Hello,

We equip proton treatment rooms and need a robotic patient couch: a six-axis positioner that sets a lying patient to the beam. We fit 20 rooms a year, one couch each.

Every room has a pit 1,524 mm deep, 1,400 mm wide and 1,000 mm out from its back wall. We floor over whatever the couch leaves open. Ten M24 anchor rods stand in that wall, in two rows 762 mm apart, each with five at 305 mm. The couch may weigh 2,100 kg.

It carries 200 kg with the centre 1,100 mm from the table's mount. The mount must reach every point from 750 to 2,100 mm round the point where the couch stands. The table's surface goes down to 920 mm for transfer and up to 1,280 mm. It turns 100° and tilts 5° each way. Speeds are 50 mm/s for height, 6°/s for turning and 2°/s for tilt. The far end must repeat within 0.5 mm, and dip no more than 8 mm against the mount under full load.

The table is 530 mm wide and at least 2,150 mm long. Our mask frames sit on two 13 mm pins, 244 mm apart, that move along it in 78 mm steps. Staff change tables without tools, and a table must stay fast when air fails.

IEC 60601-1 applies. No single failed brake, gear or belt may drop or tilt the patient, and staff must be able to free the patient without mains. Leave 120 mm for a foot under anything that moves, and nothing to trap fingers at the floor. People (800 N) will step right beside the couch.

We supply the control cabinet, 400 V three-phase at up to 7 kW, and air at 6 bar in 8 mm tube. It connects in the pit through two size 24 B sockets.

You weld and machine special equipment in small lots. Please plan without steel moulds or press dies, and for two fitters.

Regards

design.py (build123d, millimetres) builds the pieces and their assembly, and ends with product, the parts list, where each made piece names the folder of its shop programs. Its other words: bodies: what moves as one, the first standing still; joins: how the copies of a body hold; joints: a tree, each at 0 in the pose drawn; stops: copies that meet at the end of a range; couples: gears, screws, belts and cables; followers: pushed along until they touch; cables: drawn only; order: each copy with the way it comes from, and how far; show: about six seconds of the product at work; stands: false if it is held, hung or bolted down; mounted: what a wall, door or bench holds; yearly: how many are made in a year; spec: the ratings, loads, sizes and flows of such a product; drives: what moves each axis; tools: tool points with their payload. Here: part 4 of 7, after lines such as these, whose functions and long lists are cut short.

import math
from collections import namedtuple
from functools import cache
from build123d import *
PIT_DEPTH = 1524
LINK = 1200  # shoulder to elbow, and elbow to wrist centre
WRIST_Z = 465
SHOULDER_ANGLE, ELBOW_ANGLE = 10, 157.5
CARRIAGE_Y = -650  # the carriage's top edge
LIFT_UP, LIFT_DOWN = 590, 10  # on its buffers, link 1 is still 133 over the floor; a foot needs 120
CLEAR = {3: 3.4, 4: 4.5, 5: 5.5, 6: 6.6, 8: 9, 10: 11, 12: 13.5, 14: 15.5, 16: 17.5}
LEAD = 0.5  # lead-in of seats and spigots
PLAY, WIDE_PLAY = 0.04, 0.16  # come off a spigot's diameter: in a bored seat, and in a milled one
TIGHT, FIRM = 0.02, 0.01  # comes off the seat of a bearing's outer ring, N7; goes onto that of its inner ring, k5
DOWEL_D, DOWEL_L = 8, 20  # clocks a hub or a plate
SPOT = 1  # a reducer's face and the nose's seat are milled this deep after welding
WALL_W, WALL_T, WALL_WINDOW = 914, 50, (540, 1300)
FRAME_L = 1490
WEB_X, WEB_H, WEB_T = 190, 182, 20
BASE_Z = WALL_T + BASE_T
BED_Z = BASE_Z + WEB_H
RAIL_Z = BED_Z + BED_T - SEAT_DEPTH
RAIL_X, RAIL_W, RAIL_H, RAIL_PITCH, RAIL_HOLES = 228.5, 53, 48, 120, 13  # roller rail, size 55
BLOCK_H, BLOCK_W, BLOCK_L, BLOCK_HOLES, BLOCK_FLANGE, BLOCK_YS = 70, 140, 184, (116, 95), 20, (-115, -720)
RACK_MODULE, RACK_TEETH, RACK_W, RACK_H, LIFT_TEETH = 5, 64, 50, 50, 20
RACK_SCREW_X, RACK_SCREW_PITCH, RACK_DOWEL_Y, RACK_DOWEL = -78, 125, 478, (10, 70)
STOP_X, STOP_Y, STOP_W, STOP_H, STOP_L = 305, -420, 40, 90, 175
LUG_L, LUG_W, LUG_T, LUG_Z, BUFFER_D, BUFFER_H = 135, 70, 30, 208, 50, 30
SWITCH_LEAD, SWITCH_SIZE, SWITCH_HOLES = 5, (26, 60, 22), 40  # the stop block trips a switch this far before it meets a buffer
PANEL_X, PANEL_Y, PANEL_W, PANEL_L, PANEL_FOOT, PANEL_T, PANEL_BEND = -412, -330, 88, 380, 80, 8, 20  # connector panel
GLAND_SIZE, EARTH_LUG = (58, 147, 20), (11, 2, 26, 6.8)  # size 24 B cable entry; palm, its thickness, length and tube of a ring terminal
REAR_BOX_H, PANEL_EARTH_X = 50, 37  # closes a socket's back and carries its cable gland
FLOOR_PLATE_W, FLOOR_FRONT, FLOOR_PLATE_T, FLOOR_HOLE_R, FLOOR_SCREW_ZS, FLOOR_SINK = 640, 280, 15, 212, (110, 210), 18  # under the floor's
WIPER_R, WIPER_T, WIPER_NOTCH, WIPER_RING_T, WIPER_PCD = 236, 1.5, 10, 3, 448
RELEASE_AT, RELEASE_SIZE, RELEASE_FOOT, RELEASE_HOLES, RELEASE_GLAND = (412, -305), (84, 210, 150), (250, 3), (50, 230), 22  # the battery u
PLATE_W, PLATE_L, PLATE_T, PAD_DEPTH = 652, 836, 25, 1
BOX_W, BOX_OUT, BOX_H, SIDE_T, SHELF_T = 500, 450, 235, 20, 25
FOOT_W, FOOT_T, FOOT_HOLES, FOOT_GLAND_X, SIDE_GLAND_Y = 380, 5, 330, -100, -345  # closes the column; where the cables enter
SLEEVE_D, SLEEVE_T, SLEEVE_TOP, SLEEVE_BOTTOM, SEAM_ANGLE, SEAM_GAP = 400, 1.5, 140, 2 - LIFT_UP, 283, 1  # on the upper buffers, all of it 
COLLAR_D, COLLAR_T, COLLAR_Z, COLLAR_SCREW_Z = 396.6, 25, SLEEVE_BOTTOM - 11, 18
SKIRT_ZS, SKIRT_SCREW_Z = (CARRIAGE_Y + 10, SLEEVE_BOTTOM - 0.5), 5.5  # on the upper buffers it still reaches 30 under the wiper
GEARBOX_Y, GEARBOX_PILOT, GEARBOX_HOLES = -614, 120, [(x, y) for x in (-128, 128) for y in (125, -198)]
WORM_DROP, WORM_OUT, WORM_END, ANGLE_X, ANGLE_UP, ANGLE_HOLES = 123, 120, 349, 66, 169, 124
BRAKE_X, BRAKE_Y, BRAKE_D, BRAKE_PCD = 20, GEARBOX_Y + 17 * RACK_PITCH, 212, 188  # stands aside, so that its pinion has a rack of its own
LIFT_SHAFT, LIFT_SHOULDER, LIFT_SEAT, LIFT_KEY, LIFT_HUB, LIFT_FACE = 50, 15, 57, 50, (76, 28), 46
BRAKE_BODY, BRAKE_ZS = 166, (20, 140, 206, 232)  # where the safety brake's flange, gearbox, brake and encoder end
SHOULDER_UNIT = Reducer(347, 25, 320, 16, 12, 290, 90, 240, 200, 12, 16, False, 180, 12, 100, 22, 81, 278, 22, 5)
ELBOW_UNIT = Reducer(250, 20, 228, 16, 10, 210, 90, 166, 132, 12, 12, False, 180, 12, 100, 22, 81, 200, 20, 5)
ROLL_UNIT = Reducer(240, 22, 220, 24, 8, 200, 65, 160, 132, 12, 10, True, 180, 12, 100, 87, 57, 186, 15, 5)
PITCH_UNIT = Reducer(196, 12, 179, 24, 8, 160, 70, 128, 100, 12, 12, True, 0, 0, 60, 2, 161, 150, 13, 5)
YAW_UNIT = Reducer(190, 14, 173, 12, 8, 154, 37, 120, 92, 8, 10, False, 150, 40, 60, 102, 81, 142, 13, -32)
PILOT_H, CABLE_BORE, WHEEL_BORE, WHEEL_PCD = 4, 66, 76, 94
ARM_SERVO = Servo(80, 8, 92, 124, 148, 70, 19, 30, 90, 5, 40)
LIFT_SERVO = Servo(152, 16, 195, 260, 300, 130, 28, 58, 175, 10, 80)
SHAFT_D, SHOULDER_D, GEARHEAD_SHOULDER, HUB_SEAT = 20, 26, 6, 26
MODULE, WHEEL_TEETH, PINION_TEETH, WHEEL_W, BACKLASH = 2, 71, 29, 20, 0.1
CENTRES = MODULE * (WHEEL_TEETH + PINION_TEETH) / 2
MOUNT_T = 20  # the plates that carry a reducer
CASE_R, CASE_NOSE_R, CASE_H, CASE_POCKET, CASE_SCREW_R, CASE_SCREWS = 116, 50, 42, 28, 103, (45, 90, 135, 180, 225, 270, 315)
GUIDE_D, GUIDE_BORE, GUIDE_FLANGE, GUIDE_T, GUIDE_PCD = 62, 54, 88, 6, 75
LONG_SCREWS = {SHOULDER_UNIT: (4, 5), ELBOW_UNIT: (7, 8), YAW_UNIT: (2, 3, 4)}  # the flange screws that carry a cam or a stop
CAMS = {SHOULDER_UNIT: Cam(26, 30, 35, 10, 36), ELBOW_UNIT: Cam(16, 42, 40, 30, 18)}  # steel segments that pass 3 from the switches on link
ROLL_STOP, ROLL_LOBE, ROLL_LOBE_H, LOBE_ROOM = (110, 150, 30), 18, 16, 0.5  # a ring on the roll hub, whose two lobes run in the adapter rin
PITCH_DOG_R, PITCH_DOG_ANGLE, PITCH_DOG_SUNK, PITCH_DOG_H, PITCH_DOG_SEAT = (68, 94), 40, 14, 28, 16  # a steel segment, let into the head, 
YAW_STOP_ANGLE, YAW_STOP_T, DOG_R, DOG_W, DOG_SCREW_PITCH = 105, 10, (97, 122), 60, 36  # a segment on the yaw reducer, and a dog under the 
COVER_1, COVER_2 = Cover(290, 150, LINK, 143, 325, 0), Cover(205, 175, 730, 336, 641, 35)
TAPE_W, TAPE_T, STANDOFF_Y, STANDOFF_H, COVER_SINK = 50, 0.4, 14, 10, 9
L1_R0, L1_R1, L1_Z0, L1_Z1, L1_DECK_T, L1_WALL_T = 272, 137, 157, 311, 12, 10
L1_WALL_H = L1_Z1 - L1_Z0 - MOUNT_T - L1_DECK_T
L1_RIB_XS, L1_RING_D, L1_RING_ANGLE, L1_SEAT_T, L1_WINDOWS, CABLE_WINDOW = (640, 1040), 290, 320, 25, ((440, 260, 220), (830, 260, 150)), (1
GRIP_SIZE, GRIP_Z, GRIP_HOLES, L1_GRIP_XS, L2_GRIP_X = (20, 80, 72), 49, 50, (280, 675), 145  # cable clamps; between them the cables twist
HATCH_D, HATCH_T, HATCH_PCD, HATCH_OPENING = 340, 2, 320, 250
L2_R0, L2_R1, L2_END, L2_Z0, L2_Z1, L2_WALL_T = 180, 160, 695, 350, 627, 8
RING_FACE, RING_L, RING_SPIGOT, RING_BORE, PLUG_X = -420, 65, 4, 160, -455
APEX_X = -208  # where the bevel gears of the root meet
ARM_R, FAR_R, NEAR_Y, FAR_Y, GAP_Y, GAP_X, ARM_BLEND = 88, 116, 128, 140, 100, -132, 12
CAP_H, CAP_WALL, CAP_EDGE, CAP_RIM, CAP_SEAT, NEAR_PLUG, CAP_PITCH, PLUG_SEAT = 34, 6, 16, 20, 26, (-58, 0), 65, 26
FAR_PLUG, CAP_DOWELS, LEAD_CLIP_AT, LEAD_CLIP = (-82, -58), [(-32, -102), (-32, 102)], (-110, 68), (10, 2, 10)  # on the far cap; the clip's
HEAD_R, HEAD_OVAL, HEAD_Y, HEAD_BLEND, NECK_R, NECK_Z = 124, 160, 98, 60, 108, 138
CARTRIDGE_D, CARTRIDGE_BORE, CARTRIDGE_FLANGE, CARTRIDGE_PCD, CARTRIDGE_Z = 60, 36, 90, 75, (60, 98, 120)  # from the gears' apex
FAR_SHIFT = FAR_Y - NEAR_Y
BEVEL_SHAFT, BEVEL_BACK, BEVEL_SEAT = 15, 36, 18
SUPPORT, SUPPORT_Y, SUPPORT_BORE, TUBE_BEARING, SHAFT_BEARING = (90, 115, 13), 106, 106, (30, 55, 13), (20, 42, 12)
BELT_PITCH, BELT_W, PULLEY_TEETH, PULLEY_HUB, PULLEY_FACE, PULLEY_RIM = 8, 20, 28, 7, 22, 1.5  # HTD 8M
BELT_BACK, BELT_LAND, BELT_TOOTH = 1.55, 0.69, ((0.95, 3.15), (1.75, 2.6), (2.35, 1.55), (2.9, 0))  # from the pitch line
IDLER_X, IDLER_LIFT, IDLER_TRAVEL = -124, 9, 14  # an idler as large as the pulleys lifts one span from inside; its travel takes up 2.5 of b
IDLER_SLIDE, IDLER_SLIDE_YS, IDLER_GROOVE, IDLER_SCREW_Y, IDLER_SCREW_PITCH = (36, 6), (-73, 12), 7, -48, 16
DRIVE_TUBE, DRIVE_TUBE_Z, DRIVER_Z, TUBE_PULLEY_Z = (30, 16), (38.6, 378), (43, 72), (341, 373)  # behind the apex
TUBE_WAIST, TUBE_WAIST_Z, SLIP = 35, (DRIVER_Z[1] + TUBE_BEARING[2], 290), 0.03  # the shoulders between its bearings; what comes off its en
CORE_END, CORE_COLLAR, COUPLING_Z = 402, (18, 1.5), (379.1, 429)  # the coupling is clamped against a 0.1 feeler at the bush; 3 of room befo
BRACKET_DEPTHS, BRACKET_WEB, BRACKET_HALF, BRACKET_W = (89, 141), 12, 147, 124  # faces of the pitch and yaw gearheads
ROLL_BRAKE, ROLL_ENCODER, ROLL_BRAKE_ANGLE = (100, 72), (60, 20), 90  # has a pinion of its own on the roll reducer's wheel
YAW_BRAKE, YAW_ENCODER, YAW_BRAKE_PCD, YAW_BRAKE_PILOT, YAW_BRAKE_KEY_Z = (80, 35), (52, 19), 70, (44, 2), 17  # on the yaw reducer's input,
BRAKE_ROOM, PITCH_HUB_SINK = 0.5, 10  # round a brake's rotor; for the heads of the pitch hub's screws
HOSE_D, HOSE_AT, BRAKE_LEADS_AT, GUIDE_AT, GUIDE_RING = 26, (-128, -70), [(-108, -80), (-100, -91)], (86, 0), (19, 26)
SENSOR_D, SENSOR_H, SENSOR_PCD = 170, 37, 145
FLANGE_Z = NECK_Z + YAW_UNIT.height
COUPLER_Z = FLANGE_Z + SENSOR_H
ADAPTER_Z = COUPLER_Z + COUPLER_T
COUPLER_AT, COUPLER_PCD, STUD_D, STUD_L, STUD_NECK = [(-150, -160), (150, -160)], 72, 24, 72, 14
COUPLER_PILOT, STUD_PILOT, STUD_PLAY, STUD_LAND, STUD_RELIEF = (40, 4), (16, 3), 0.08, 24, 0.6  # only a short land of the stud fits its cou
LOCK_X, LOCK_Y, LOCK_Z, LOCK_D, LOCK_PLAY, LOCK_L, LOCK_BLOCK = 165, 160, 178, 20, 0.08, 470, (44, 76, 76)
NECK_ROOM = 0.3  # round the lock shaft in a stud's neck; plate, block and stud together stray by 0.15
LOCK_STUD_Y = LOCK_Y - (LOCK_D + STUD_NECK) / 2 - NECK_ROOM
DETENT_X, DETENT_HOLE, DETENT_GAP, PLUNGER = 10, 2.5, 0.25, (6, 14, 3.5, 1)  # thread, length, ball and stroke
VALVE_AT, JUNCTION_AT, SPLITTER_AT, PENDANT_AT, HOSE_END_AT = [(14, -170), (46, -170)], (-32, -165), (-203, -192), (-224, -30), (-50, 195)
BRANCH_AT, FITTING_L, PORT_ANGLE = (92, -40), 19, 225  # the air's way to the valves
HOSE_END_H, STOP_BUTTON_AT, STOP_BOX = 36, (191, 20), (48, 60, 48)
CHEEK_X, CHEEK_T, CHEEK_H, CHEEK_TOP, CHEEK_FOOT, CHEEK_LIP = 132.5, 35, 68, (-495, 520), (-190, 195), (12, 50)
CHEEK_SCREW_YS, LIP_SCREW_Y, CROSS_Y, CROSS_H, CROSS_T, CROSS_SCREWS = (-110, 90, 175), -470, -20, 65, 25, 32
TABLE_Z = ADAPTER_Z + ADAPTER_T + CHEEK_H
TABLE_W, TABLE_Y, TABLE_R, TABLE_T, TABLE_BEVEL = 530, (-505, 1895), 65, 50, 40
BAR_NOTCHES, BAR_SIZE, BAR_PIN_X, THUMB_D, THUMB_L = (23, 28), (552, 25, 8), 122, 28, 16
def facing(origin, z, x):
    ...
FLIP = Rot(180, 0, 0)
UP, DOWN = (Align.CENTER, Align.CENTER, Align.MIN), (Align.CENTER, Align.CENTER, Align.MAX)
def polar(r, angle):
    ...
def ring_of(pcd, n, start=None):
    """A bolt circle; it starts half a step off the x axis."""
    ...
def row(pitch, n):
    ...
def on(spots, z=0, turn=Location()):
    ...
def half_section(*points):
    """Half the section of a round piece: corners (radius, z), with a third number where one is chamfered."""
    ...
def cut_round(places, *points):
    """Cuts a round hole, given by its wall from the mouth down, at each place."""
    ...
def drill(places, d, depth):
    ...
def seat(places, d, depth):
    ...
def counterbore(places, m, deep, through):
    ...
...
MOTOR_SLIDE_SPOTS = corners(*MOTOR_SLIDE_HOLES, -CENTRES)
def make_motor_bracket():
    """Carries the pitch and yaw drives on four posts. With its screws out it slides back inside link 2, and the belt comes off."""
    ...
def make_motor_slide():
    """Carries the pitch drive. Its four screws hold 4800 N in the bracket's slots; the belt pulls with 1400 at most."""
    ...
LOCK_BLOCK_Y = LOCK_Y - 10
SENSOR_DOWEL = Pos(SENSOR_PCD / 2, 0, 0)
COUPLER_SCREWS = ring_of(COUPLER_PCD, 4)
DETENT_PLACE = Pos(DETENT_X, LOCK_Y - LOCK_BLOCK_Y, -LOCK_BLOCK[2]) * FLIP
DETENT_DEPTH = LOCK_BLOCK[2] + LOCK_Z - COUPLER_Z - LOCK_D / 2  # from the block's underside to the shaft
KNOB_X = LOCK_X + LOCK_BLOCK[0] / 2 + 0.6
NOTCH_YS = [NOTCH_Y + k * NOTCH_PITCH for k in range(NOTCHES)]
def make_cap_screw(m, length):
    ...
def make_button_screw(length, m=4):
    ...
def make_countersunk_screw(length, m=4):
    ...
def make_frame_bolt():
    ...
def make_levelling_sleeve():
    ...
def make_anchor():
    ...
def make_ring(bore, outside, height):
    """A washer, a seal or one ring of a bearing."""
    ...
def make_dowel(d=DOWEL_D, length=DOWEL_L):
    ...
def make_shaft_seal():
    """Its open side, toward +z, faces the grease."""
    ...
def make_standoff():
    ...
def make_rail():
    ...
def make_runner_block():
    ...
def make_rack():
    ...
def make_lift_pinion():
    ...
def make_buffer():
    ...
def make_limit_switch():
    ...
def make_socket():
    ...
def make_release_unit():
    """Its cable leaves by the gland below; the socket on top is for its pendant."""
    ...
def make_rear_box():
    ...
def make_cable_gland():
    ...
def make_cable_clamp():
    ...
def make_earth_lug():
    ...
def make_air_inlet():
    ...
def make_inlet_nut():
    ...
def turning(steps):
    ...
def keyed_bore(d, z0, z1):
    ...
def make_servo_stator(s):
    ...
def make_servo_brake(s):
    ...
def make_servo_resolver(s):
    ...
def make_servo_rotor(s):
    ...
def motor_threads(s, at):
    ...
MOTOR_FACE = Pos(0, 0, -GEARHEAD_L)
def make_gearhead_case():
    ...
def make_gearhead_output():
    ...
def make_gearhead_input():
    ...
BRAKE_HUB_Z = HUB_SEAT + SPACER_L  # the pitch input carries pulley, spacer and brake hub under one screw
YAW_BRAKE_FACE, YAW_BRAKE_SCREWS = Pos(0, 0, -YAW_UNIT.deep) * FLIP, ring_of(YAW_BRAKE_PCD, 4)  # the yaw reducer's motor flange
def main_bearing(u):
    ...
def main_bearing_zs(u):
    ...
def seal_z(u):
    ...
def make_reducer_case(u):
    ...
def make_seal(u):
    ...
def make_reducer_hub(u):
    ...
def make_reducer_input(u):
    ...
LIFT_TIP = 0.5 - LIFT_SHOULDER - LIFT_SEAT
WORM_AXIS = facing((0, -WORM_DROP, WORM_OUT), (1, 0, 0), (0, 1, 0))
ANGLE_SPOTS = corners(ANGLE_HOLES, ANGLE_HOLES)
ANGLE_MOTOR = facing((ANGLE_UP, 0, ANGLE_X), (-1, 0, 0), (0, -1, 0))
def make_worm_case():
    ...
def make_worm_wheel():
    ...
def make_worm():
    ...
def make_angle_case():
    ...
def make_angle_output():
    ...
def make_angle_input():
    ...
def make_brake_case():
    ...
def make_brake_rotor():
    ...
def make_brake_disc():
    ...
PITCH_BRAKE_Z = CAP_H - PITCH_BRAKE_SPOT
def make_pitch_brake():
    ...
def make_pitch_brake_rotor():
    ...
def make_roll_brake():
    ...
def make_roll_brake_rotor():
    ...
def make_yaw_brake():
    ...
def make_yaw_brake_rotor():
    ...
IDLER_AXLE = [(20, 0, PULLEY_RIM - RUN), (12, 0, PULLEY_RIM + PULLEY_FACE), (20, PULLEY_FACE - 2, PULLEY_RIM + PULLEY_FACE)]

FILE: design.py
@cache
def make_idler_axle():
    with BuildPart() as axle:
        turning(IDLER_AXLE + [(6, LEAD - IDLER_SLIDE[1], 0)])
        hexagon(6, PULLEY_FACE - 4, PULLEY_RIM + PULLEY_FACE, Mode.SUBTRACT)
    return axle.part


@cache
def make_belt(*centres):
    """Round equal wheels, clockwise from one at the origin."""
    wheels = [Vector(0, 0), *map(Vector, centres)]
    spans = list(zip(wheels, wheels[1:] + wheels[:1]))
    outward = [math.degrees(math.atan2(b.X - a.X, a.Y - b.Y)) for a, b in spans]
    wraps = [(a - b) % 360 for a, b in zip(outward, outward[1:] + outward[:1])]
    teeth = PULLEY_TEETH + round(2 * wheels[-1].X / BELT_PITCH)

    def along(s, r):
        s = (s + math.radians(outward[0] - 90) * PULLEY_R) % (teeth * BELT_PITCH)
        for (a, b), angle, wrap in zip(spans, outward, wraps):
            run = abs(b.X - a.X)
            turned = math.degrees(max(s - run, 0) / PULLEY_R)
            if turned <= wrap:
                return a + (b - a) * min(s / run, 1) + polar(r, angle - turned)
            s -= run + math.radians(wrap) * PULLEY_R

    tooth, back = [(-u, h) for u, h in BELT_TOOTH[::-1]] + list(BELT_TOOTH), PULLEY_R + BELT_BACK
    with BuildPart() as belt:
        with BuildSketch():
            with BuildLine():
                for (a, b), angle, wrap in zip(spans, outward, wraps):
                    Line(a + polar(back, angle), b + polar(back, angle))
                    CenterArc(b, back, angle - wrap, wrap)
            make_face()
            Polygon(*[along((k + 0.5) * BELT_PITCH + u, PULLEY_R - BELT_LAND - h) for k in range(teeth) for u, h in tooth][::-1], align=None, mode=Mode.SUBTRACT)
        extrude(amount=BELT_W / 2, both=True)
    return belt.part


@cache
def make_coupling():
    (z0, z1), middle = COUPLING_Z, CORE_END + 1
    with BuildPart() as coupling:
        turning([(22, z0, z0 + 1), (40, z0 + 1, middle - 1), (36, middle - 1, middle + 1), (40, middle + 1, z1)])
        keyed_bore(BEVEL_SHAFT, z0, middle)
        keyed_bore(SHAFT_D, middle, z1)
    return coupling.part


# ---- Bought: hose fittings, and what hangs under the coupler plate
@cache
def make_hose_gland():
    with BuildPart() as gland:
        turning([(25, -12, 0), (30, 0, 20), (36, 28, 48)])
        hexagon(34, 20, 28)
        disc(19, -12, 48, Mode.SUBTRACT)
        disc(HOSE_D + 0.5, 22, 48, Mode.SUBTRACT)
    return gland.part


@cache
def make_hose_guide():
    x, z = GUIDE_RING
    with BuildPart() as guide:
        block((-8, 8), (-19, 19), (0, 4))
        with BuildSketch(Plane.XZ):
            Polygon((-8, 0), (8, 0), (x, z - 16), (x - 14, z), align=None)
            with Locations(GUIDE_RING):
                Circle(HOSE_D / 2 + 7)
                Circle(HOSE_D / 2 + 2, mode=Mode.SUBTRACT)
        extrude(amount=7, both=True)
        drill(on([(0, y) for y in row(24, 2)], 4), CLEAR[4], 4)
    return guide.part


LEAD_EYE = facing((0, -LEAD_CLIP[2], 4), (1, 0, 0), (0, 1, 0))


@cache
def make_lead_clip():
    width, foot, reach = LEAD_CLIP
    with BuildPart() as clip:
        block((-width / 2, width / 2), (-reach, width / 2), (0, foot))
        with Locations(LEAD_EYE):
            disc(7.6, -width / 2, width / 2)
            disc(5, -width, width, Mode.SUBTRACT)
        drill([Pos(0, 0, foot)], CLEAR[4], foot)
    return clip.part


HOSE_MOUTH = facing((0, 42, -HOSE_END_H / 2), (0, 1, 0), (1, 0, 0))


@cache
def make_hose_end():
    with BuildPart() as end:
        Box(60, 40, HOSE_END_H, align=DOWN)
        with Locations(HOSE_MOUTH):
            disc(HOSE_END_H - 1, -22, 0)
        drill([HOSE_MOUTH], HOSE_D + 0.5, 40)
        drill([HOSE_MOUTH], 19, 62)
        drill(on([(x, 0) for x in row(46, 2)]), 4, 13)
    return end.part


@cache
def make_force_sensor():
    with BuildPart() as sensor:
        turning([(SENSOR_D, 0, 11), (SENSOR_D - 3, 11, 13), (SENSOR_D, 13, SENSOR_H), (YAW_UNIT.pilot - PLAY, SENSOR_H, SENSOR_H + PILOT_H)])
        seat([FLIP], YAW_UNIT.pilot, PILOT_H + 1)
        counterbore(on(ring_of(YAW_UNIT.hub_pcd, YAW_UNIT.hub_n), SENSOR_H), 10, 11, SENSOR_H)
        drill(on(ring_of(SENSOR_PCD, 8), SENSOR_H), 10, 20)
        drill([SENSOR_DOWEL * Pos(0, 0, SENSOR_H), hub_dowel(YAW_UNIT) * FLIP], DOWEL_D, DOWEL_L / 2)
        drill([SENSOR_PORT], 8, 7)
    return sensor.part


SENSOR_PORT, COUPLER_PORT = radial(SENSOR_D / 2, PORT_ANGLE, 25), radial(45, PORT_ANGLE, -15)
VALVE_PORTS = [facing((0, way * 28, -13), (0, way, 0), (1, 0, 0)) for way in (1, -1)]  # in and out
VALVE_PLUG = facing((0, 14, -48), (0, 1, 0), (1, 0, 0))
BRANCH_PORTS = [facing((x, way * 21, -8), (0, way, 0), (1, 0, 0)) for x, way in ((0, 1), (-6.5, -1), (6.5, -1))]


@cache
def make_sensor_gland():
    with BuildPart() as gland:
        hexagon(11, 0, 3)
        turning([(8, -6, 0), (11, 3, 15)])
        disc(5, -6, 15, Mode.SUBTRACT)
    return gland.part


@cache
def make_air_fitting():
    with BuildPart() as fitting:
        hexagon(12, 0, 4)
        turning([(5, -4, 0), (11.8, 4, FITTING_L - 2.5), (10, FITTING_L - 2.5, FITTING_L)])
        cut_round([Pos(0, 0, FITTING_L)], (3.1, 0), (3.1, -17), (1.25, -17), (1.25, -FITTING_L - 4))
    return fitting.part


@cache
def make_air_branch():
    with BuildPart() as branch:
        with BuildSketch():
            Polygon((-13, -21), (13, -21), (13, 0), (8, 8), (8, 21), (-8, 21), (-8, 8), (-13, 0), align=None)
        extrude(amount=-16)
        for at, d in zip(BRANCH_PORTS, (8.2, 6.2, 6.2)):
            drill([at], d, 15)
        drill([Pos()], 4, 13)
    return branch.part

@cache
def make_coupler_body():
    with BuildPart() as body:
        pilot, high = (COUPLER_PILOT[0] - PLAY) / 2, COUPLER_PILOT[1]
        revolve(half_section((STUD_D / 2, high, LEAD), (pilot, high, LEAD), (pilot, 0), (45, 0), (45, -30, 3), (20, -30), (20, -22), (STUD_D / 2, -22)), Axis.Z)
        drill(on(COUPLER_SCREWS), 6, 16)
        drill([COUPLER_PORT], 5, 5)
    return body.part


@cache
def make_coupler_cylinder():
    with BuildPart() as cylinder:
        revolve(half_section((STUD_D / 2, -22), (20, -22), (20, -30), (28, -30), (28, -54, 3), (15, -54), (15, -46), (STUD_D / 2, -46)), Axis.Z)
    return cylinder.part


@cache
def make_coupler_sensor():
    with BuildPart() as sensor:
        revolve(half_section((0, -54), (12.5, -54), (12.5, -46), (15, -46), (15, -54), (18, -54), (18, -68, 2), (0, -68)), Axis.Z)
    return sensor.part


STUD_THREAD = STUD_PILOT[1] + 12


@cache
def make_stud():
    pilot, high, land, shank = (STUD_PILOT[0] - FIRM) / 2, STUD_PILOT[1], (STUD_D - STUD_PLAY) / 2, (STUD_D - STUD_RELIEF) / 2
    with BuildPart() as stud:
        revolve(half_section((0, STUD_THREAD), (6, STUD_THREAD, LEAD), (6, high), (pilot, high, 0.3), (pilot, 0), (land, 0), (land, -STUD_LAND), (shank, -STUD_LAND - 2),
                             (shank, 7 - STUD_L), (shank - 3, -STUD_L), (0, -STUD_L)), Axis.Z)
        with Locations((0, 0, LOCK_Z - ADAPTER_Z)):
            Torus(LOCK_Y - LOCK_STUD_Y, LOCK_D / 2 + NECK_ROOM, mode=Mode.SUBTRACT)
        hexagon(8, -STUD_L, 6 - STUD_L, Mode.SUBTRACT)
    return stud.part


@cache
def make_valve():
    with BuildPart() as valve:
        Box(26, 56, 26, align=DOWN)
        block((-11, 11), (-26, 14), (-64, -26))
        chamfer(valve.edges().group_by(Axis.Z)[0], 2)
        with Locations(VALVE_PLUG):
            disc(9, 0, 10)
        drill(VALVE_PORTS, 5, 5)
        drill(on([(0, y) for y in row(40, 2)]), 4, 13)
    return valve.part


LAMP_AT = facing((-12, -30, -48), (0, -1, 0), (1, 0, 0))


@cache
def make_junction_box():
    with BuildPart() as box:
        Box(44, 60, 58, align=DOWN)
        fillet(box.edges().filter_by(Axis.Z), 4)
        drill(on([(0, y) for y in row(40, 2)]), 4, 13)
    return box.part


BUTTON_AT = facing((STOP_BOX[0] / 2, 0, -STOP_BOX[2] / 2), (1, 0, 0), (0, 1, 0))


@cache
def make_stop_box():
    with BuildPart() as box:
        Box(*STOP_BOX, align=DOWN)
        fillet(box.edges().filter_by(Axis.X), 4)
        drill(on([(0, y) for y in row(40, 2)]), 4, 13)
    return box.part


@cache
def make_stop_button():
    with BuildPart() as button:
        revolve(half_section((0, 0), (14.75, 0), (14.75, 11), (9, 11), (9, 20), (20, 20, 1), (20, 33, 4), (0, 33)), Axis.Z)
    return button.part


@cache
def make_lamp():
    with BuildPart() as lamp:
        disc(7, 0, 5)
        fillet(lamp.edges().group_by(Axis.Z)[-1], 3)
    return lamp.part


SPLITTER_ARMS = [Pos(0, 0, -52) * Rot(0, way * 45, 0) for way in (-1, 1)]


@cache
def make_splitter():
    with BuildPart() as splitter:
        disc(10, -50, 0)
        with Locations((0, 0, -52)):
            Sphere(10)
        with Locations(*SPLITTER_ARMS):
            disc(13, 0, 22)
        drill([Pos()], 4, 13)
    return splitter.part


@cache
def make_sensor_plug():
    with BuildPart() as body:
        revolve(half_section((0, 22), (8, 22, 1), (8, 44), (4, 58), (0, 58)), Axis.Z)
    return body.part


@cache
def make_pendant_clip():
    """An open fork: the switch's 16 neck snaps through its mouth of 15, outward from the table."""
    with BuildPart() as clip:
        block((16, 32), (-8, 8), (-30, 0))
        block((0, 32), (-8, 8), (-34, -30))
        disc(24, -34, -30)
        disc(16, -34, -30, Mode.SUBTRACT)
        with BuildSketch(Plane.XY.offset(-34)):
            Polygon((0, 7.5), (-4, 7.5), (-12, 11), (-12, -11), (-4, -7.5), (0, -7.5), align=None)
        extrude(amount=4, mode=Mode.SUBTRACT)
        drill([Pos(24, 0, 0)], 4, 13)
    return clip.part


@cache
def make_pendant():
    with BuildPart() as pendant:
        revolve(half_section((0, -12), (4, -12), (7, -26), (10, -26, 1), (10, -30), (8, -30), (8, -34), (10, -36), (15, -104), (13, -106), (15, -108), (15, -124, 4), (0, -124)), Axis.Z)
    return pendant.part


@cache
def make_thumb_screw():
    with BuildPart() as screw:
        revolve(half_section((0, THUMB_L), (3, THUMB_L, LEAD), (3, 0), (THUMB_D / 2, 0), (THUMB_D / 2, -14, 3), (0, -14)), Axis.Z)
    return screw.part


@cache
def make_bar_pin():
    with BuildPart() as pin:
        revolve(half_section((0, -BAR_SIZE[2]), (5.045, -BAR_SIZE[2], LEAD), (5.045, 0), (6.5, 0), (6.5, 9, 2), (0, 9)), Axis.Z)
    return pin.part


# ---- Where everything stands
BASE = Pos(0, 0, PIT_DEPTH)
PIT = BASE * Rot(0, 0, 180)
WALL = PIT * Pos(0, AXIS_OUT, 0) * Rot(90, 0, 0)
PLATES = WALL * Pos(0, FRAME_Y, 0)
PANEL, RELEASE = WALL * Pos(PANEL_X, PANEL_Y, WALL_T), WALL * Pos(*RELEASE_AT, WALL_T)
FLOOR = PIT * Pos(0, 0, FRAME_Y + FRAME_L / 2)
CARRIAGE = WALL * Pos(0, CARRIAGE_Y, RAIL_Z + BLOCK_H - PAD_DEPTH)
GEARBOX, BRAKE = CARRIAGE * Pos(0, GEARBOX_Y, PLATE_T), CARRIAGE * Pos(BRAKE_X, BRAKE_Y, PLATE_T)
RACKS = [WALL * Pos(0, RACK_Y, RAIL_Z), WALL * Pos(BRAKE_X, RACK_Y, RAIL_Z) * Rot(0, 0, 180)]  # the lift's and the safety brake's, face to face
ANGLE = GEARBOX * WORM_AXIS * Pos(0, 0, WORM_END)
LIFT_MOTOR = ANGLE * ANGLE_MOTOR
COLUMN = PIT * Rot(0, 0, -90)
SLEEVES = [COLUMN * Rot(0, 0, turn) * Pos(0, 0, SLEEVE_BOTTOM) for turn in SLEEVE_TURNS]
SKIRTS = [COLUMN * Rot(0, 0, turn) * Pos(0, 0, SKIRT_ZS[0]) for turn in SLEEVE_TURNS]
FOOT = PIT * Pos(0, 0, CARRIAGE_Y - BOX_H)
LINK_1 = BASE * Rot(0, 0, SHOULDER_ANGLE)
LINK_2 = LINK_1 * Pos(LINK, 0, 0) * Rot(0, 0, ELBOW_ANGLE)
NOSE = LINK_2 * facing((L2_END + MOUNT_T, 0, WRIST_Z), (1, 0, 0), (0, 1, 0))
BRACKET = NOSE * Pos(0, 0, -MOUNT_T)
WRIST = LINK_2 * Pos(LINK, 0, WRIST_Z)
TABLE = WRIST * Rot(0, 0, -SHOULDER_ANGLE - ELBOW_ANGLE)
UNDER_PLATE, TOP = TABLE * Pos(0, 0, COUPLER_Z), TABLE * Pos(0, 0, TABLE_Z + TABLE_T)
LOCK = TABLE * facing((0, LOCK_Y, LOCK_Z), (1, 0, 0), (0, 1, 0))
KNOBS = [LOCK * turn * Pos(0, 0, KNOB_X) for turn in (Location(), FLIP)]
SPLITTER, PENDANT = UNDER_PLATE * Pos(*SPLITTER_AT) * Rot(0, 0, -30), UNDER_PLATE * Pos(*PENDANT_AT)

COLUMN_HEAD, L2_FLOOR = COLUMN * Pos(0, 0, HEAD_Z), LINK_2 * Pos(0, 0, L2_Z0) * Rot(0, 180, 0)
SHOULDER, ELBOW = COLUMN_HEAD * SUNK, L2_FLOOR * SUNK
ROLL, PITCHING, YAW = NOSE * Pos(0, 0, RING_L), WRIST * side_face(PITCH_SEAT_Y - PITCH_UNIT.t, 1), WRIST * Pos(0, 0, NECK_Z)
RING = ROLL * Rot(0, 0, RING_TURN)
SHOULDER_HUB, ELBOW_HUB, YAW_HUB = LINK_1 * Pos(0, 0, SHOULDER_Z), LINK_1 * Pos(LINK, 0, L2_Z0 + SPOT) * FLIP, TABLE * Pos(0, 0, NECK_Z)
CASES = [at * Pos(0, 0, -MOUNT_T) for at in (COLUMN_HEAD, L2_FLOOR, NOSE)]
WHEELS = [at * Pos(0, 0, -unit.reach) for at, unit in ((SHOULDER, SHOULDER_UNIT), (ELBOW, ELBOW_UNIT), (ROLL, ROLL_UNIT))]
GEARHEADS = [at * Pos(CENTRES, 0, -CASE_H) for at in CASES] + [BRACKET * at for at in BRACKET_MOUNTS]  # shoulder, elbow, roll, pitch, yaw
INPUTS = [at * Rot(0, 0, turn) for at, turn in zip(GEARHEADS, (0, 90, 0, 0, 0))]
MOTORS = [at * MOTOR_FACE for at in INPUTS]
OUTPUTS = [at * Rot(0, 0, turn) for at, turn in zip(GEARHEADS, (0, 0, 0, 180 / PULLEY_TEETH, 90))]
HUBS = [at * Pos(0, 0, GEARHEAD_SHOULDER) for at in OUTPUTS[:4]]
ROLL_BRAKE_AT, YAW_BRAKE_AT = BRACKET * ROLL_MOUNTS[1], YAW * YAW_BRAKE_FACE
ROLL_BRAKE_SHAFT = ROLL_BRAKE_AT * Rot(0, 0, ROLL_BRAKE_ANGLE * WHEEL_TEETH / PINION_TEETH)
PINIONS = HUBS[:3] + [ROLL_BRAKE_SHAFT * Pos(0, 0, GEARHEAD_SHOULDER)]

CORE, FAR, NEAR = [WRIST * facing((APEX_X, 0, 0), way, (0, 0, 1)) for way in ((-1, 0, 0), (0, -1, 0), (0, 1, 0))]  # out from the apex of the root's gears
CROSS = WRIST * side_face(0, 1)
CARTRIDGES = [FAR * Pos(0, 0, FAR_SHIFT), NEAR, CROSS]
CARTRIDGE_SEATS = [at * Pos(0, 0, z) for at in CARTRIDGES for z in (CARTRIDGE_Z[0], CARTRIDGE_Z[2] - SHAFT_BEARING[2])]
TUBE_SEATS = [CORE * Pos(0, 0, z) for z in (DRIVER_Z[1], TUBE_WAIST_Z[1])]
PULLEYS = [at * Pos(0, 0, CARTRIDGE_Z[2]) for at in CARTRIDGES] + [PITCHING * Pos(0, 0, -PITCH_UNIT.reach) * FLIP, HUBS[3]]
BEVEL_ENDS = [at * Pos(0, 0, BEVEL_BACK - BEVEL_SEAT) * FLIP for at in (*CARTRIDGES, CORE, WRIST)]
BRAKE_HUB = PULLEYS[3] * Pos(0, 0, BRAKE_HUB_Z)
SHAFT_ENDS = [at * Pos(0, 0, HUB_SEAT) for at in (*HUBS[:3], *PULLEYS[:3], BRAKE_HUB, PULLEYS[4], PINIONS[3])]
BELT_MIDDLE = PULLEY_HUB + PULLEY_RIM + PULLEY_FACE / 2
NEAR_CAP, FAR_CAP = WRIST * side_face(NEAR_Y, 1), WRIST * side_face(-FAR_Y, -1)
IDLER_SLIDES = [at * Pos(IDLER_X, IDLER_LIFT, -IDLER_GROOVE) for at in (FAR_CAP, NEAR_CAP)]
IDLERS = [at * Pos(0, 0, IDLER_SLIDE[1]) * Rot(0, 0, 180 / PULLEY_TEETH) for at in IDLER_SLIDES]
CLIP, HEAD_GLAND, PITCH_DOG = FAR_CAP * Pos(*LEAD_CLIP_AT, CAP_H), WRIST * HEAD_PORT, WRIST * side_face(HEAD_Y, 1)
COUPLERS = [UNDER_PLATE * Pos(*at) * Rot(0, 0, turn) for at, turn in zip(COUPLER_AT, (90, 0))]
VALVES, BRANCH = [UNDER_PLATE * at for at in on(VALVE_AT)], UNDER_PLATE * Pos(*BRANCH_AT)
AIR_FITTINGS = [valve * at for valve in VALVES for at in VALVE_PORTS] + [at * COUPLER_PORT for at in COUPLERS]
SENSOR_GLAND = TABLE * Pos(0, 0, FLANGE_Z) * SENSOR_PORT
GUIDE = FAR_CAP * Pos(*GUIDE_AT, CAP_H)
FAR_BRAKE, STOP_BUTTON, HOSE_END = FAR_CAP * Pos(0, 0, PITCH_BRAKE_Z), UNDER_PLATE * Pos(*STOP_BUTTON_AT), UNDER_PLATE * Pos(*HOSE_END_AT)
ARM_SWITCHES = [LINK_1 * Pos(0, 0, L1_Z0) * SHOULDER_SWITCH, LINK_1 * Pos(LINK, 0, ELBOW_SEAT_Z) * ELBOW_SWITCH]
SWITCHES = [PLATES * Pos(0, 0, BED_Z) * at for at in SWITCH_PLACES] + ARM_SWITCHES
REAR_BOXES = [PANEL * at * Pos(0, 0, -PANEL_T) for at in SOCKET_PLACES]
PANEL_GLANDS = [at * Pos(0, 0, -REAR_BOX_H - GLAND_SIZE[2]) * Rot(0, 0, 180) for at in REAR_BOXES]
LOCK_BLOCKS = [UNDER_PLATE * Pos(x, LOCK_BLOCK_Y, 0) for x in (-LOCK_X, LOCK_X)]
PLUNGERS = [at * DETENT_PLACE * FLIP * Pos(0, 0, DETENT_DEPTH - DETENT_GAP) for at in LOCK_BLOCKS]
BALL_IN = round(PLUNGER[3] - DETENT_GAP - LOCK_PLAY / 2 - (PLUNGER[2] - math.sqrt(PLUNGER[2] ** 2 - DETENT_HOLE**2)) / 2, 3)  # seated in the shaft's hole
LUGS = [WALL * facing((way * (WEB_X + WEB_T / 2), CARRIAGE_Y + STOP_Y + end * (travel + STOP_H / 2 + BUFFER_H), LUG_Z), (0, -end, 0), (way, 0, 0))
        for end, travel in ((1, LIFT_UP), (-1, LIFT_DOWN)) for way in (-1, 1)]
STOPS = on([(-STOP_X, STOP_Y), (STOP_X, STOP_Y)])
BARS = [TOP * Pos(0, NOTCH_YS[k], 0) for k in BAR_NOTCHES]
CROSS_SPOTS = [facing((way * (CHEEK_X + CHEEK_T / 2), CROSS_Y, TABLE_Z - CHEEK_H / 2 + z), (way, 0, 0), (0, 1, 0)) for way in (-1, 1) for z in row(CROSS_SCREWS, 2)]


def at_each(frames, places):
    return [frame * place for frame in frames for place in places]


def upright(x, y, z):
    """A plate that stands on the wall's or the carriage's face, its thickness toward -x."""
    return facing((x, y, z), (-1, 0, 0), (0, 0, 1))


def side_walls(r, t, angle, z):
    return [Rot(0, 0, -way * angle) * facing((0, y, z), (0, -1, 0), (1, 0, 0)) for way, y in ((1, r), (-1, t - r))]


def flange_spots(u):
    return on([spot for k, spot in enumerate(ring_of(u.pcd, u.n)) if k not in LONG_SCREWS.get(u, ())], u.t)


def long_spots(u, over=0):
    return on([ring_of(u.pcd, u.n)[k] for k in LONG_SCREWS[u]], u.t + over)


def cam_place(u):
    return Rot(0, 0, CAM_ANGLES[u]) * Pos(0, 0, u.t)


def hub_heads(u, under):
    """Hub screws whose heads lie on a plate of that thickness, in front of the hub or behind it."""
    return on(ring_of(u.hub_pcd, u.hub_n), -under, FLIP) if u.through else on(ring_of(u.hub_pcd, u.hub_n), u.height + under)


def key_at(d, z):
    return facing((d / 2 - key_sizes(d)[1], 0, z), (1, 0, 0), (0, 0, 1))


LONG_SIDE, SHORT_SIDE = CARRIAGE * upright(-BOX_W / 2, 0, PLATE_T), CARRIAGE * upright(BOX_W / 2 + SIDE_T, 0, PLATE_T)
GLANDS = [LONG_SIDE * LONG_GLAND, SHORT_SIDE * SHORT_GLAND, FOOT * FOOT_GLAND]
GLAND_FACES = [at * Pos(0, 0, GLAND_SIZE[2]) for at in GLANDS] + [at * FLIP for at in PANEL_GLANDS]
EARTHS = [PANEL * PANEL_EARTH, LONG_SIDE * CARRIAGE_EARTH, LINK_1 * Pos(0, 0, L1_Z0) * L1_EARTH, L2_FLOOR * L2_EARTH]
GRIPS = [LINK_1 * Pos(x, 0, L1_Z0 + MOUNT_T) for x in L1_GRIP_XS] + [LINK_2 * Pos(L2_GRIP_X, 0, L2_Z1 - L2_WALL_T) * FLIP]
STANDOFFS = (at_each([LINK_1], on(L1_ABOVE, L1_Z1) + on(L1_BELOW, L1_Z0, FLIP))
             + at_each([LINK_2], on(L2_ABOVE, L2_Z1) + on(L2_BELOW, L2_Z0, FLIP) + on(BOARD_SPOTS, L2_Z0 + MOUNT_T)))
HUB_FRAMES = zip((SHOULDER_HUB, ELBOW_HUB, ROLL, PITCHING, YAW_HUB), (SHOULDER_UNIT, ELBOW_UNIT, ROLL_UNIT, PITCH_UNIT, YAW_UNIT))
DOWELS = [at * hub_dowel(u) * Pos(0, 0, u.height) for at, u in HUB_FRAMES] + [UNDER_PLATE * SENSOR_DOWEL] + at_each([BRACKET], on(NOSE_DOWELS))
BOARD_Z = L2_Z0 + MOUNT_T + STANDOFF_H
SLIDE_SCREWS = at_each([FAR_CAP, NEAR_CAP], on(IDLER_SCREWS, IDLER_SLIDE[1] - IDLER_GROOVE)) + at_each([BRACKET], on(MOTOR_SLIDE_SPOTS, -BRACKET_DEPTHS[0] - BRACKET_WEB, FLIP))

if __name__ == "__main__":
    cap = make_cap_screw
    assembly = Compound(children=[
        PLATES * make_wall_plate(),  # Wall plate-1
        *[PLATES * at * make_anchor() for at in on(ANCHORS)],  # Anchor
        PLATES * Pos(0, 0, WALL_T) * make_base_plate(),  # Base plate-1
        *[PLATES * upright(x + WEB_T / 2, 0, BASE_Z) * make_web() for x in (-WEB_X, WEB_X)],  # Web
        PLATES * Pos(0, 0, BED_Z) * make_bed(),  # Bed-1
        *[at * make_buffer_lug() for at in LUGS],  # Buffer lug
        *[at * BUFFER_PLACE * make_buffer() for at in LUGS],  # Buffer
        *[PLATES * at * make_levelling_sleeve() for at in on(LEVELLERS, WALL_T)],  # Levelling sleeve
        *[PLATES * at * make_frame_bolt() for at in on(LEVELLERS, WALL_T + 50)],  # Frame bolt
        *[PLATES * Pos(x, 0, RAIL_Z) * make_rail() for x in (-RAIL_X, RAIL_X)],  # Rail
        *[PLATES * at * cap(14, 50) for at in on(RAIL_SCREWS, RAIL_Z + RAIL_H - 20)],  # Rail screw
        *[at * make_rack() for at in RACKS],  # Rack
        *[at * cap(12, 55) for at in at_each(RACKS, on(RACK_SCREWS, RACK_H - 13))],  # Rack screw
        *[at * make_dowel(*RACK_DOWEL) for at in at_each(RACKS, on(RACK_DOWELS, RACK_H - RACK_DOWEL[1]))],  # Rack dowel
        *[at * make_limit_switch() for at in SWITCHES],  # Limit switch
        *[at * cap(4, 30) for switch in SWITCHES for at in switch_screws(switch, SWITCH_SIZE[0] - 5)],  # Switch screw
        PANEL * make_connector_panel(),  # Connector panel-1
        *[PANEL * at * cap(8, 20) for at in on(PANEL_SCREWS, PANEL_T)],  # Panel screw
        *[PANEL * at * make_socket() for at in SOCKET_PLACES],  # Socket
        *[at * make_rear_box() for at in REAR_BOXES],  # Rear box
        *[PANEL * at * cap(4, 20) for socket in SOCKET_PLACES for at in socket_screws(socket, 4)],  # Socket screw
        PANEL * AIR_PLACE * make_air_inlet(),  # Air inlet-1
        PANEL * AIR_PLACE * Pos(0, 0, -PANEL_T - 5) * make_inlet_nut(),  # Inlet nut-1
        *[at * make_earth_lug() for at in EARTHS],  # Earth lug
        *[at * Pos(0, 0, EARTH_LUG[1]) * cap(6, 10) for at in EARTHS],  # Earth screw
        RELEASE * make_release_unit(),  # Release unit-1
        *[PLATES * at * cap(6, 16) for at in on(RELEASE_SPOTS, WALL_T + RELEASE_FOOT[1])],  # Release unit screw
        FLOOR * make_floor_plate(),  # Floor plate-1
        *[FLOOR * at * make_countersunk_screw(30, 8) for at in on(FLOOR_SCREWS, FLOOR_PLATE_T - FLOOR_SINK / 2 + 1.12 * 8)],  # Floor screw
        FLOOR * Pos(0, 0, -WIPER_T) * make_wiper(),  # Wiper-1
        FLOOR * Pos(0, 0, -WIPER_T - WIPER_RING_T) * make_wiper_ring(),  # Wiper ring-1
        *[FLOOR * at * cap(4, 12) for at in on(WIPER_SCREWS, -WIPER_T - WIPER_RING_T, FLIP)],  # Wiper screw

        CARRIAGE * make_carriage_plate(),  # Carriage plate-1
        LONG_SIDE * make_long_side(),  # Long side-1
        SHORT_SIDE * make_short_side(),  # Short side-1
        *[PIT * Pos(0, 0, CARRIAGE_Y - drop) * make_shelf() for drop in (SHELF_T, BOX_H)],  # Shelf
        COLUMN * Pos(0, 0, CARRIAGE_Y - BOX_H) * make_column(),  # Column-1
        COLUMN * Pos(0, 0, COLLAR_Z) * make_collar(),  # Collar-1
        COLUMN_HEAD * make_column_head(),  # Column head-1
        FOOT * make_column_foot(),  # Column foot-1
        *[FOOT * at * cap(6, 16) for at in on(FOOT_SCREWS, -FOOT_T, FLIP)],  # Foot screw
        *[at * make_cable_gland() for at in GLANDS + PANEL_GLANDS],  # Cable gland
        *[at * cap(4, 25) for gland in GLAND_FACES for at in socket_screws(gland)],  # Gland screw
        *[at * make_sleeve() for at in SLEEVES],  # Sleeve
        *[at * make_button_screw(10) for at in at_each(SLEEVES, SLEEVE_SCREWS)],  # Sleeve screw
        *[at * make_skirt() for at in SKIRTS],  # Skirt
        *[at * make_button_screw(10) for at in at_each(SKIRTS, SKIRT_SCREWS)],  # Skirt screw
        *[CARRIAGE * at * make_runner_block() for at in on(BLOCKS, PAD_DEPTH - BLOCK_H)],  # Runner block
        *[CARRIAGE * at * cap(12, 40) for at in on(BLOCK_SCREWS, PAD_DEPTH - BLOCK_FLANGE, FLIP)],  # Block screw
        *[CARRIAGE * at * make_stop_block() for at in STOPS],  # Stop block
        *[CARRIAGE * at * cap(12, 45) for at in at_each(STOPS, on(STOP_SCREWS, PLATE_T))],  # Stop screw
        GEARBOX * make_worm_case(),  # Worm gearbox-1
        GEARBOX * make_worm_wheel(),  # Worm wheel-1
        GEARBOX * WORM_AXIS * make_worm(),  # Worm-1
        *[GEARBOX * at * cap(16, 45) for at in on(GEARBOX_HOLES, 25)],  # Gearbox screw
        BRAKE * make_brake_case(),  # Safety brake-1
        BRAKE * make_brake_rotor(),  # Safety brake rotor-1
        BRAKE * make_brake_disc(),  # Safety brake disc-1
        *[BRAKE * at * cap(12, 40) for at in on(BRAKE_SCREWS, BRAKE_ZS[0])],  # Brake screw
        *[at * Pos(0, 0, -LIFT_SHOULDER) * make_lift_pinion() for at in (GEARBOX, BRAKE)],  # Lift pinion
        *[at * Pos(0, 0, LIFT_TIP - 0.5) * FLIP * make_ring(13, 60, 4) for at in (GEARBOX, BRAKE)],  # Lift washer
        *[at * Pos(0, 0, LIFT_TIP - 4.5) * FLIP * cap(12, 30) for at in (GEARBOX, BRAKE)],  # Lift pinion screw
        ANGLE * make_angle_case(),  # Angle gearhead-1
        ANGLE * make_angle_output(),  # Angle gearhead output-1
        LIFT_MOTOR * make_angle_input(),  # Angle gearhead input-1

        *[ANGLE * at * cap(10, 35) for at in on(ANGLE_SPOTS, 14)],  # Angle screw
        LIFT_MOTOR * make_servo_stator(LIFT_SERVO),  # Lift stator-1
        LIFT_MOTOR * make_servo_rotor(LIFT_SERVO),  # Lift rotor-1
        LIFT_MOTOR * make_servo_brake(LIFT_SERVO),  # Lift brake-1
        LIFT_MOTOR * make_servo_resolver(LIFT_SERVO),  # Lift resolver-1
        *[at * Pos(0, 0, LIFT_SERVO.flange) * cap(10, 40) for at in motor_threads(LIFT_SERVO, LIFT_MOTOR)],  # Lift motor screw

        *[at * make_gear_case() for at in CASES[:2]],  # Gear case
        BRACKET * make_roll_gear_case(),  # Roll gear case-1
        *[case * at * cap(6, 50) for case, spots in zip(CASES, (CASE_SPOTS, CASE_SPOTS, ROLL_CASE_SCREWS)) for at in on(spots, 7 - CASE_H, FLIP)],  # Case screw
        *[at * Pos(0, 0, -CASE_H) * make_cable_guide() for at in CASES[:2]],  # Cable guide
        *[at * cap(4, 12) for at in at_each(CASES[:2], on(GUIDE_SCREWS, -CASE_H - GUIDE_T, FLIP))],  # Guide screw
        BRACKET * Pos(0, 0, LEAD - CASE_H) * make_shaft_seal(),  # Case seal-1
        *[at * make_wheel() for at in WHEELS],  # Spur wheel
        *[at * cap(6, 25) for at in at_each(WHEELS, on(WHEEL_SCREWS, 7 - WHEEL_W, FLIP))],  # Wheel screw
        *[at * make_pinion() for at in PINIONS],  # Spur pinion
        *[at * make_gearhead_case() for at in GEARHEADS],  # Gearhead
        *[at * make_gearhead_output() for at in OUTPUTS],  # Gearhead output
        *[at * make_gearhead_input() for at in INPUTS],  # Gearhead input
        *[at * cap(6, 16) for at in at_each(GEARHEADS, on(GEARHEAD_SCREWS, 6))],  # Gearhead screw
        *[at * make_servo_stator(ARM_SERVO) for at in MOTORS],  # Stator
        *[at * make_servo_rotor(ARM_SERVO) for at in MOTORS],  # Rotor
        *[at * make_servo_brake(ARM_SERVO) for at in MOTORS],  # Motor brake
        *[at * make_servo_resolver(ARM_SERVO) for at in MOTORS],  # Resolver
        *[at * Pos(0, 0, ARM_SERVO.flange) * cap(5, 20) for motor in MOTORS for at in motor_threads(ARM_SERVO, motor)],  # Motor screw
        *[at * make_ring(6.4, 25, 1.5) for at in SHAFT_ENDS],  # End washer
        *[at * Pos(0, 0, 1.5) * cap(6, 16) for at in SHAFT_ENDS],  # End screw

        SHOULDER * make_reducer_case(SHOULDER_UNIT),  # Shoulder reducer-1
        SHOULDER_HUB * make_reducer_hub(SHOULDER_UNIT),  # Shoulder hub-1
        SHOULDER * make_reducer_input(SHOULDER_UNIT),  # Shoulder input-1
        *[SHOULDER * Pos(0, 0, z) * make_ring(*main_bearing(SHOULDER_UNIT)) for z in main_bearing_zs(SHOULDER_UNIT)],  # Shoulder bearing
        SHOULDER * Pos(0, 0, seal_z(SHOULDER_UNIT)) * make_seal(SHOULDER_UNIT),  # Shoulder seal-1
        *[SHOULDER * at * cap(12, 40) for at in flange_spots(SHOULDER_UNIT)],  # Shoulder flange screw
        SHOULDER * cam_place(SHOULDER_UNIT) * make_shoulder_cam(),  # Shoulder cam-1
        *[SHOULDER * at * cap(12, 50) for at in long_spots(SHOULDER_UNIT, CAMS[SHOULDER_UNIT].seat)],  # Shoulder cam screw
        *[SHOULDER_HUB * at * cap(16, 45) for at in hub_heads(SHOULDER_UNIT, MOUNT_T - SPOT)],  # Shoulder hub screw
        ELBOW * make_reducer_case(ELBOW_UNIT),  # Elbow reducer-1
        ELBOW_HUB * make_reducer_hub(ELBOW_UNIT),  # Elbow hub-1
        ELBOW * make_reducer_input(ELBOW_UNIT),  # Elbow input-1
        *[ELBOW * Pos(0, 0, z) * make_ring(*main_bearing(ELBOW_UNIT)) for z in main_bearing_zs(ELBOW_UNIT)],  # Elbow bearing
        ELBOW * Pos(0, 0, seal_z(ELBOW_UNIT)) * make_seal(ELBOW_UNIT),  # Elbow seal-1
        *[ELBOW * at * cap(10, 35) for at in flange_spots(ELBOW_UNIT)],  # Elbow flange screw
        ELBOW * cam_place(ELBOW_UNIT) * make_elbow_cam(),  # Elbow cam-1
        *[ELBOW * at * cap(10, 65) for at in long_spots(ELBOW_UNIT, CAMS[ELBOW_UNIT].seat)],  # Elbow cam screw
        *[ELBOW_HUB * at * cap(12, 45) for at in hub_heads(ELBOW_UNIT, L1_SEAT_T - SPOT)],  # Elbow hub screw
        ROLL * make_reducer_case(ROLL_UNIT),  # Roll reducer-1
        ROLL * make_reducer_hub(ROLL_UNIT),  # Roll hub-1
        ROLL * make_reducer_input(ROLL_UNIT),  # Roll input-1
        *[ROLL * Pos(0, 0, z) * make_ring(*main_bearing(ROLL_UNIT)) for z in main_bearing_zs(ROLL_UNIT)],  # Roll bearing
        ROLL * Pos(0, 0, seal_z(ROLL_UNIT)) * make_seal(ROLL_UNIT),  # Roll seal-1
        *[ROLL * at * cap(8, 100) for at in flange_spots(ROLL_UNIT)],  # Roll flange screw
        ROLL * make_roll_stop(),  # Roll stop-1
        *[ROLL * at * cap(10, 120) for at in hub_heads(ROLL_UNIT, ROLL_STOP[2])],  # Roll hub screw
        ROLL_BRAKE_AT * make_roll_brake(),  # Roll brake-1
        ROLL_BRAKE_SHAFT * make_roll_brake_rotor(),  # Roll brake rotor-1
        *[ROLL_BRAKE_AT * at * cap(6, 16) for at in on(GEARHEAD_SCREWS, 6)],  # Roll brake screw
        PITCHING * make_reducer_case(PITCH_UNIT),  # Pitch reducer-1
        PITCHING * make_reducer_hub(PITCH_UNIT),  # Pitch hub-1
        PITCHING * make_reducer_input(PITCH_UNIT),  # Pitch input-1
        *[PITCHING * Pos(0, 0, z) * make_ring(*main_bearing(PITCH_UNIT)) for z in main_bearing_zs(PITCH_UNIT)],  # Pitch bearing
        PITCHING * Pos(0, 0, seal_z(PITCH_UNIT)) * make_seal(PITCH_UNIT),  # Pitch seal-1
        *[PITCHING * at * cap(8, 30) for at in on(ring_of(PITCH_UNIT.pcd, PITCH_UNIT.n), 0, FLIP)],  # Pitch flange screw
        *[PITCHING * at * cap(12, 90) for at in hub_heads(PITCH_UNIT, -PITCH_HUB_SINK)],  # Pitch hub screw
        PITCH_DOG * make_pitch_dog(),  # Pitch dog-1
        *[PITCH_DOG * at * cap(10, 50) for at in on(PITCH_DOG_SCREWS, PITCH_DOG_SEAT)],  # Pitch dog screw
        FAR_BRAKE * make_pitch_brake(),  # Pitch brake-1
        BRAKE_HUB * make_pitch_brake_rotor(),  # Pitch brake rotor-1
        *[FAR_CAP * at * cap(6, 16) for at in on(PITCH_BRAKE_SCREWS, CAP_H - CAP_WALL, FLIP)],  # Pitch brake screw
        YAW * make_reducer_case(YAW_UNIT),  # Yaw reducer-1
        YAW_HUB * make_reducer_hub(YAW_UNIT),  # Yaw hub-1
        YAW * make_reducer_input(YAW_UNIT),  # Yaw input-1
        *[YAW * Pos(0, 0, z) * make_ring(*main_bearing(YAW_UNIT)) for z in main_bearing_zs(YAW_UNIT)],  # Yaw bearing
        YAW * Pos(0, 0, seal_z(YAW_UNIT)) * make_seal(YAW_UNIT),  # Yaw seal-1
        *[YAW * at * cap(8, 30) for at in flange_spots(YAW_UNIT)],  # Yaw flange screw
        YAW * Rot(0, 0, YAW_STOP_ANGLE) * Pos(0, 0, YAW_UNIT.t) * make_yaw_stop(),  # Yaw stop-1
        *[YAW * at * cap(8, 40) for at in long_spots(YAW_UNIT, YAW_STOP_T)],  # Yaw stop screw
        *[YAW_HUB * at * cap(10, 45) for at in hub_heads(YAW_UNIT, SENSOR_H - 11)],  # Yaw hub screw
        YAW_BRAKE_AT * make_yaw_brake(),  # Yaw brake-1
        YAW_BRAKE_AT * make_yaw_brake_rotor(),  # Yaw brake rotor-1
        *[YAW_BRAKE_AT * at * cap(5, 40) for at in on(YAW_BRAKE_SCREWS, YAW_BRAKE[1])],  # Yaw brake screw
        *[at * Pos(0, 0, -DOWEL_L / 2) * make_dowel() for at in DOWELS],  # Dowel

        LINK_1 * Pos(0, 0, L1_Z0) * make_link_1_floor(),  # Link 1 floor-1
        LINK_1 * Pos(0, 0, L1_Z1 - L1_DECK_T) * make_link_1_deck(),  # Link 1 deck-1
        *[LINK_1 * at * make_link_1_side() for at in side_walls(L1_R0, L1_WALL_T, L1_LEAN, L1_Z0 + MOUNT_T)],  # Link 1 side
        LINK_1 * Pos(0, 0, L1_Z0 + MOUNT_T) * Rot(0, 0, 180) * make_shoulder_band(),  # Shoulder band-1
        LINK_1 * Pos(LINK, 0, L1_Z0 + MOUNT_T) * make_elbow_band(),  # Elbow band-1
        LINK_1 * Pos(0, 0, L1_Z0 + MOUNT_T) * Rot(0, 0, 180) * make_hub_ring(),  # Hub ring-1
        LINK_1 * facing((L1_RIB_XS[0], 0, L1_Z0 + MOUNT_T + L1_WALL_H / 2), (1, 0, 0), (0, 1, 0)) * make_middle_rib(),  # Middle rib-1
        LINK_1 * facing((L1_RIB_XS[1], 0, L1_Z0 + MOUNT_T + L1_WALL_H / 2), (1, 0, 0), (0, 1, 0)) * make_end_rib(),  # End rib-1
        LINK_1 * Pos(LINK, 0, ELBOW_SEAT_Z) * make_elbow_seat(),  # Elbow seat-1
        LINK_1 * Pos(0, 0, L1_Z1) * make_hatch(),  # Hatch-1
        *[LINK_1 * at * make_button_screw(10) for at in on(ring_of(HATCH_PCD, 6), L1_Z1 + HATCH_T)],  # Hatch screw
        *[at * make_cable_clamp() for at in GRIPS],  # Cable clamp
        *[LINK_1 * at * cap(6, 35) for at in on(L1_GRIP_SCREWS, L1_Z0, FLIP)],  # Link 1 clamp screw
        LINK_1 * make_link_1_left_cover(),  # Link 1 left cover-1
        LINK_1 * make_link_1_right_cover(),  # Link 1 right cover-1
        *[LINK_1 * at * make_countersunk_screw(10) for at in cover_screws(COVER_1)],  # Link 1 cover screw
        LINK_1 * make_link_1_tape(),  # Link 1 seam tape-1
        *[at * make_standoff() for at in STANDOFFS],  # Standoff

        L2_FLOOR * make_link_2_floor(),  # Link 2 floor-1
        LINK_2 * Pos(0, 0, L2_Z1 - L2_WALL_T) * make_link_2_roof(),  # Link 2 roof-1
        *[LINK_2 * at * make_link_2_side() for at in side_walls(L2_R0, L2_WALL_T, L2_LEAN, L2_Z0 + MOUNT_T)],  # Link 2 side
        LINK_2 * Pos(0, 0, L2_Z0 + MOUNT_T) * Rot(0, 0, 180) * make_link_2_band(),  # Link 2 band-1
        *[BRACKET * at * make_nose_bar() for at in on(NOSE_DOWELS)],  # Nose bar
        NOSE * make_nose_plate(),  # Nose plate-1
        *[NOSE * at * cap(10, 30) for at in on(NOSE_SCREWS, -11)],  # Nose screw
        BRACKET * make_motor_bracket(),  # Motor bracket-1
        *[BRACKET * at * cap(6, 110) for at in on(BRACKET_SCREWS, -BRACKET_DEPTHS[0] - BRACKET_WEB, FLIP)],  # Bracket screw
        GEARHEADS[3] * make_motor_slide(),  # Motor slide-1
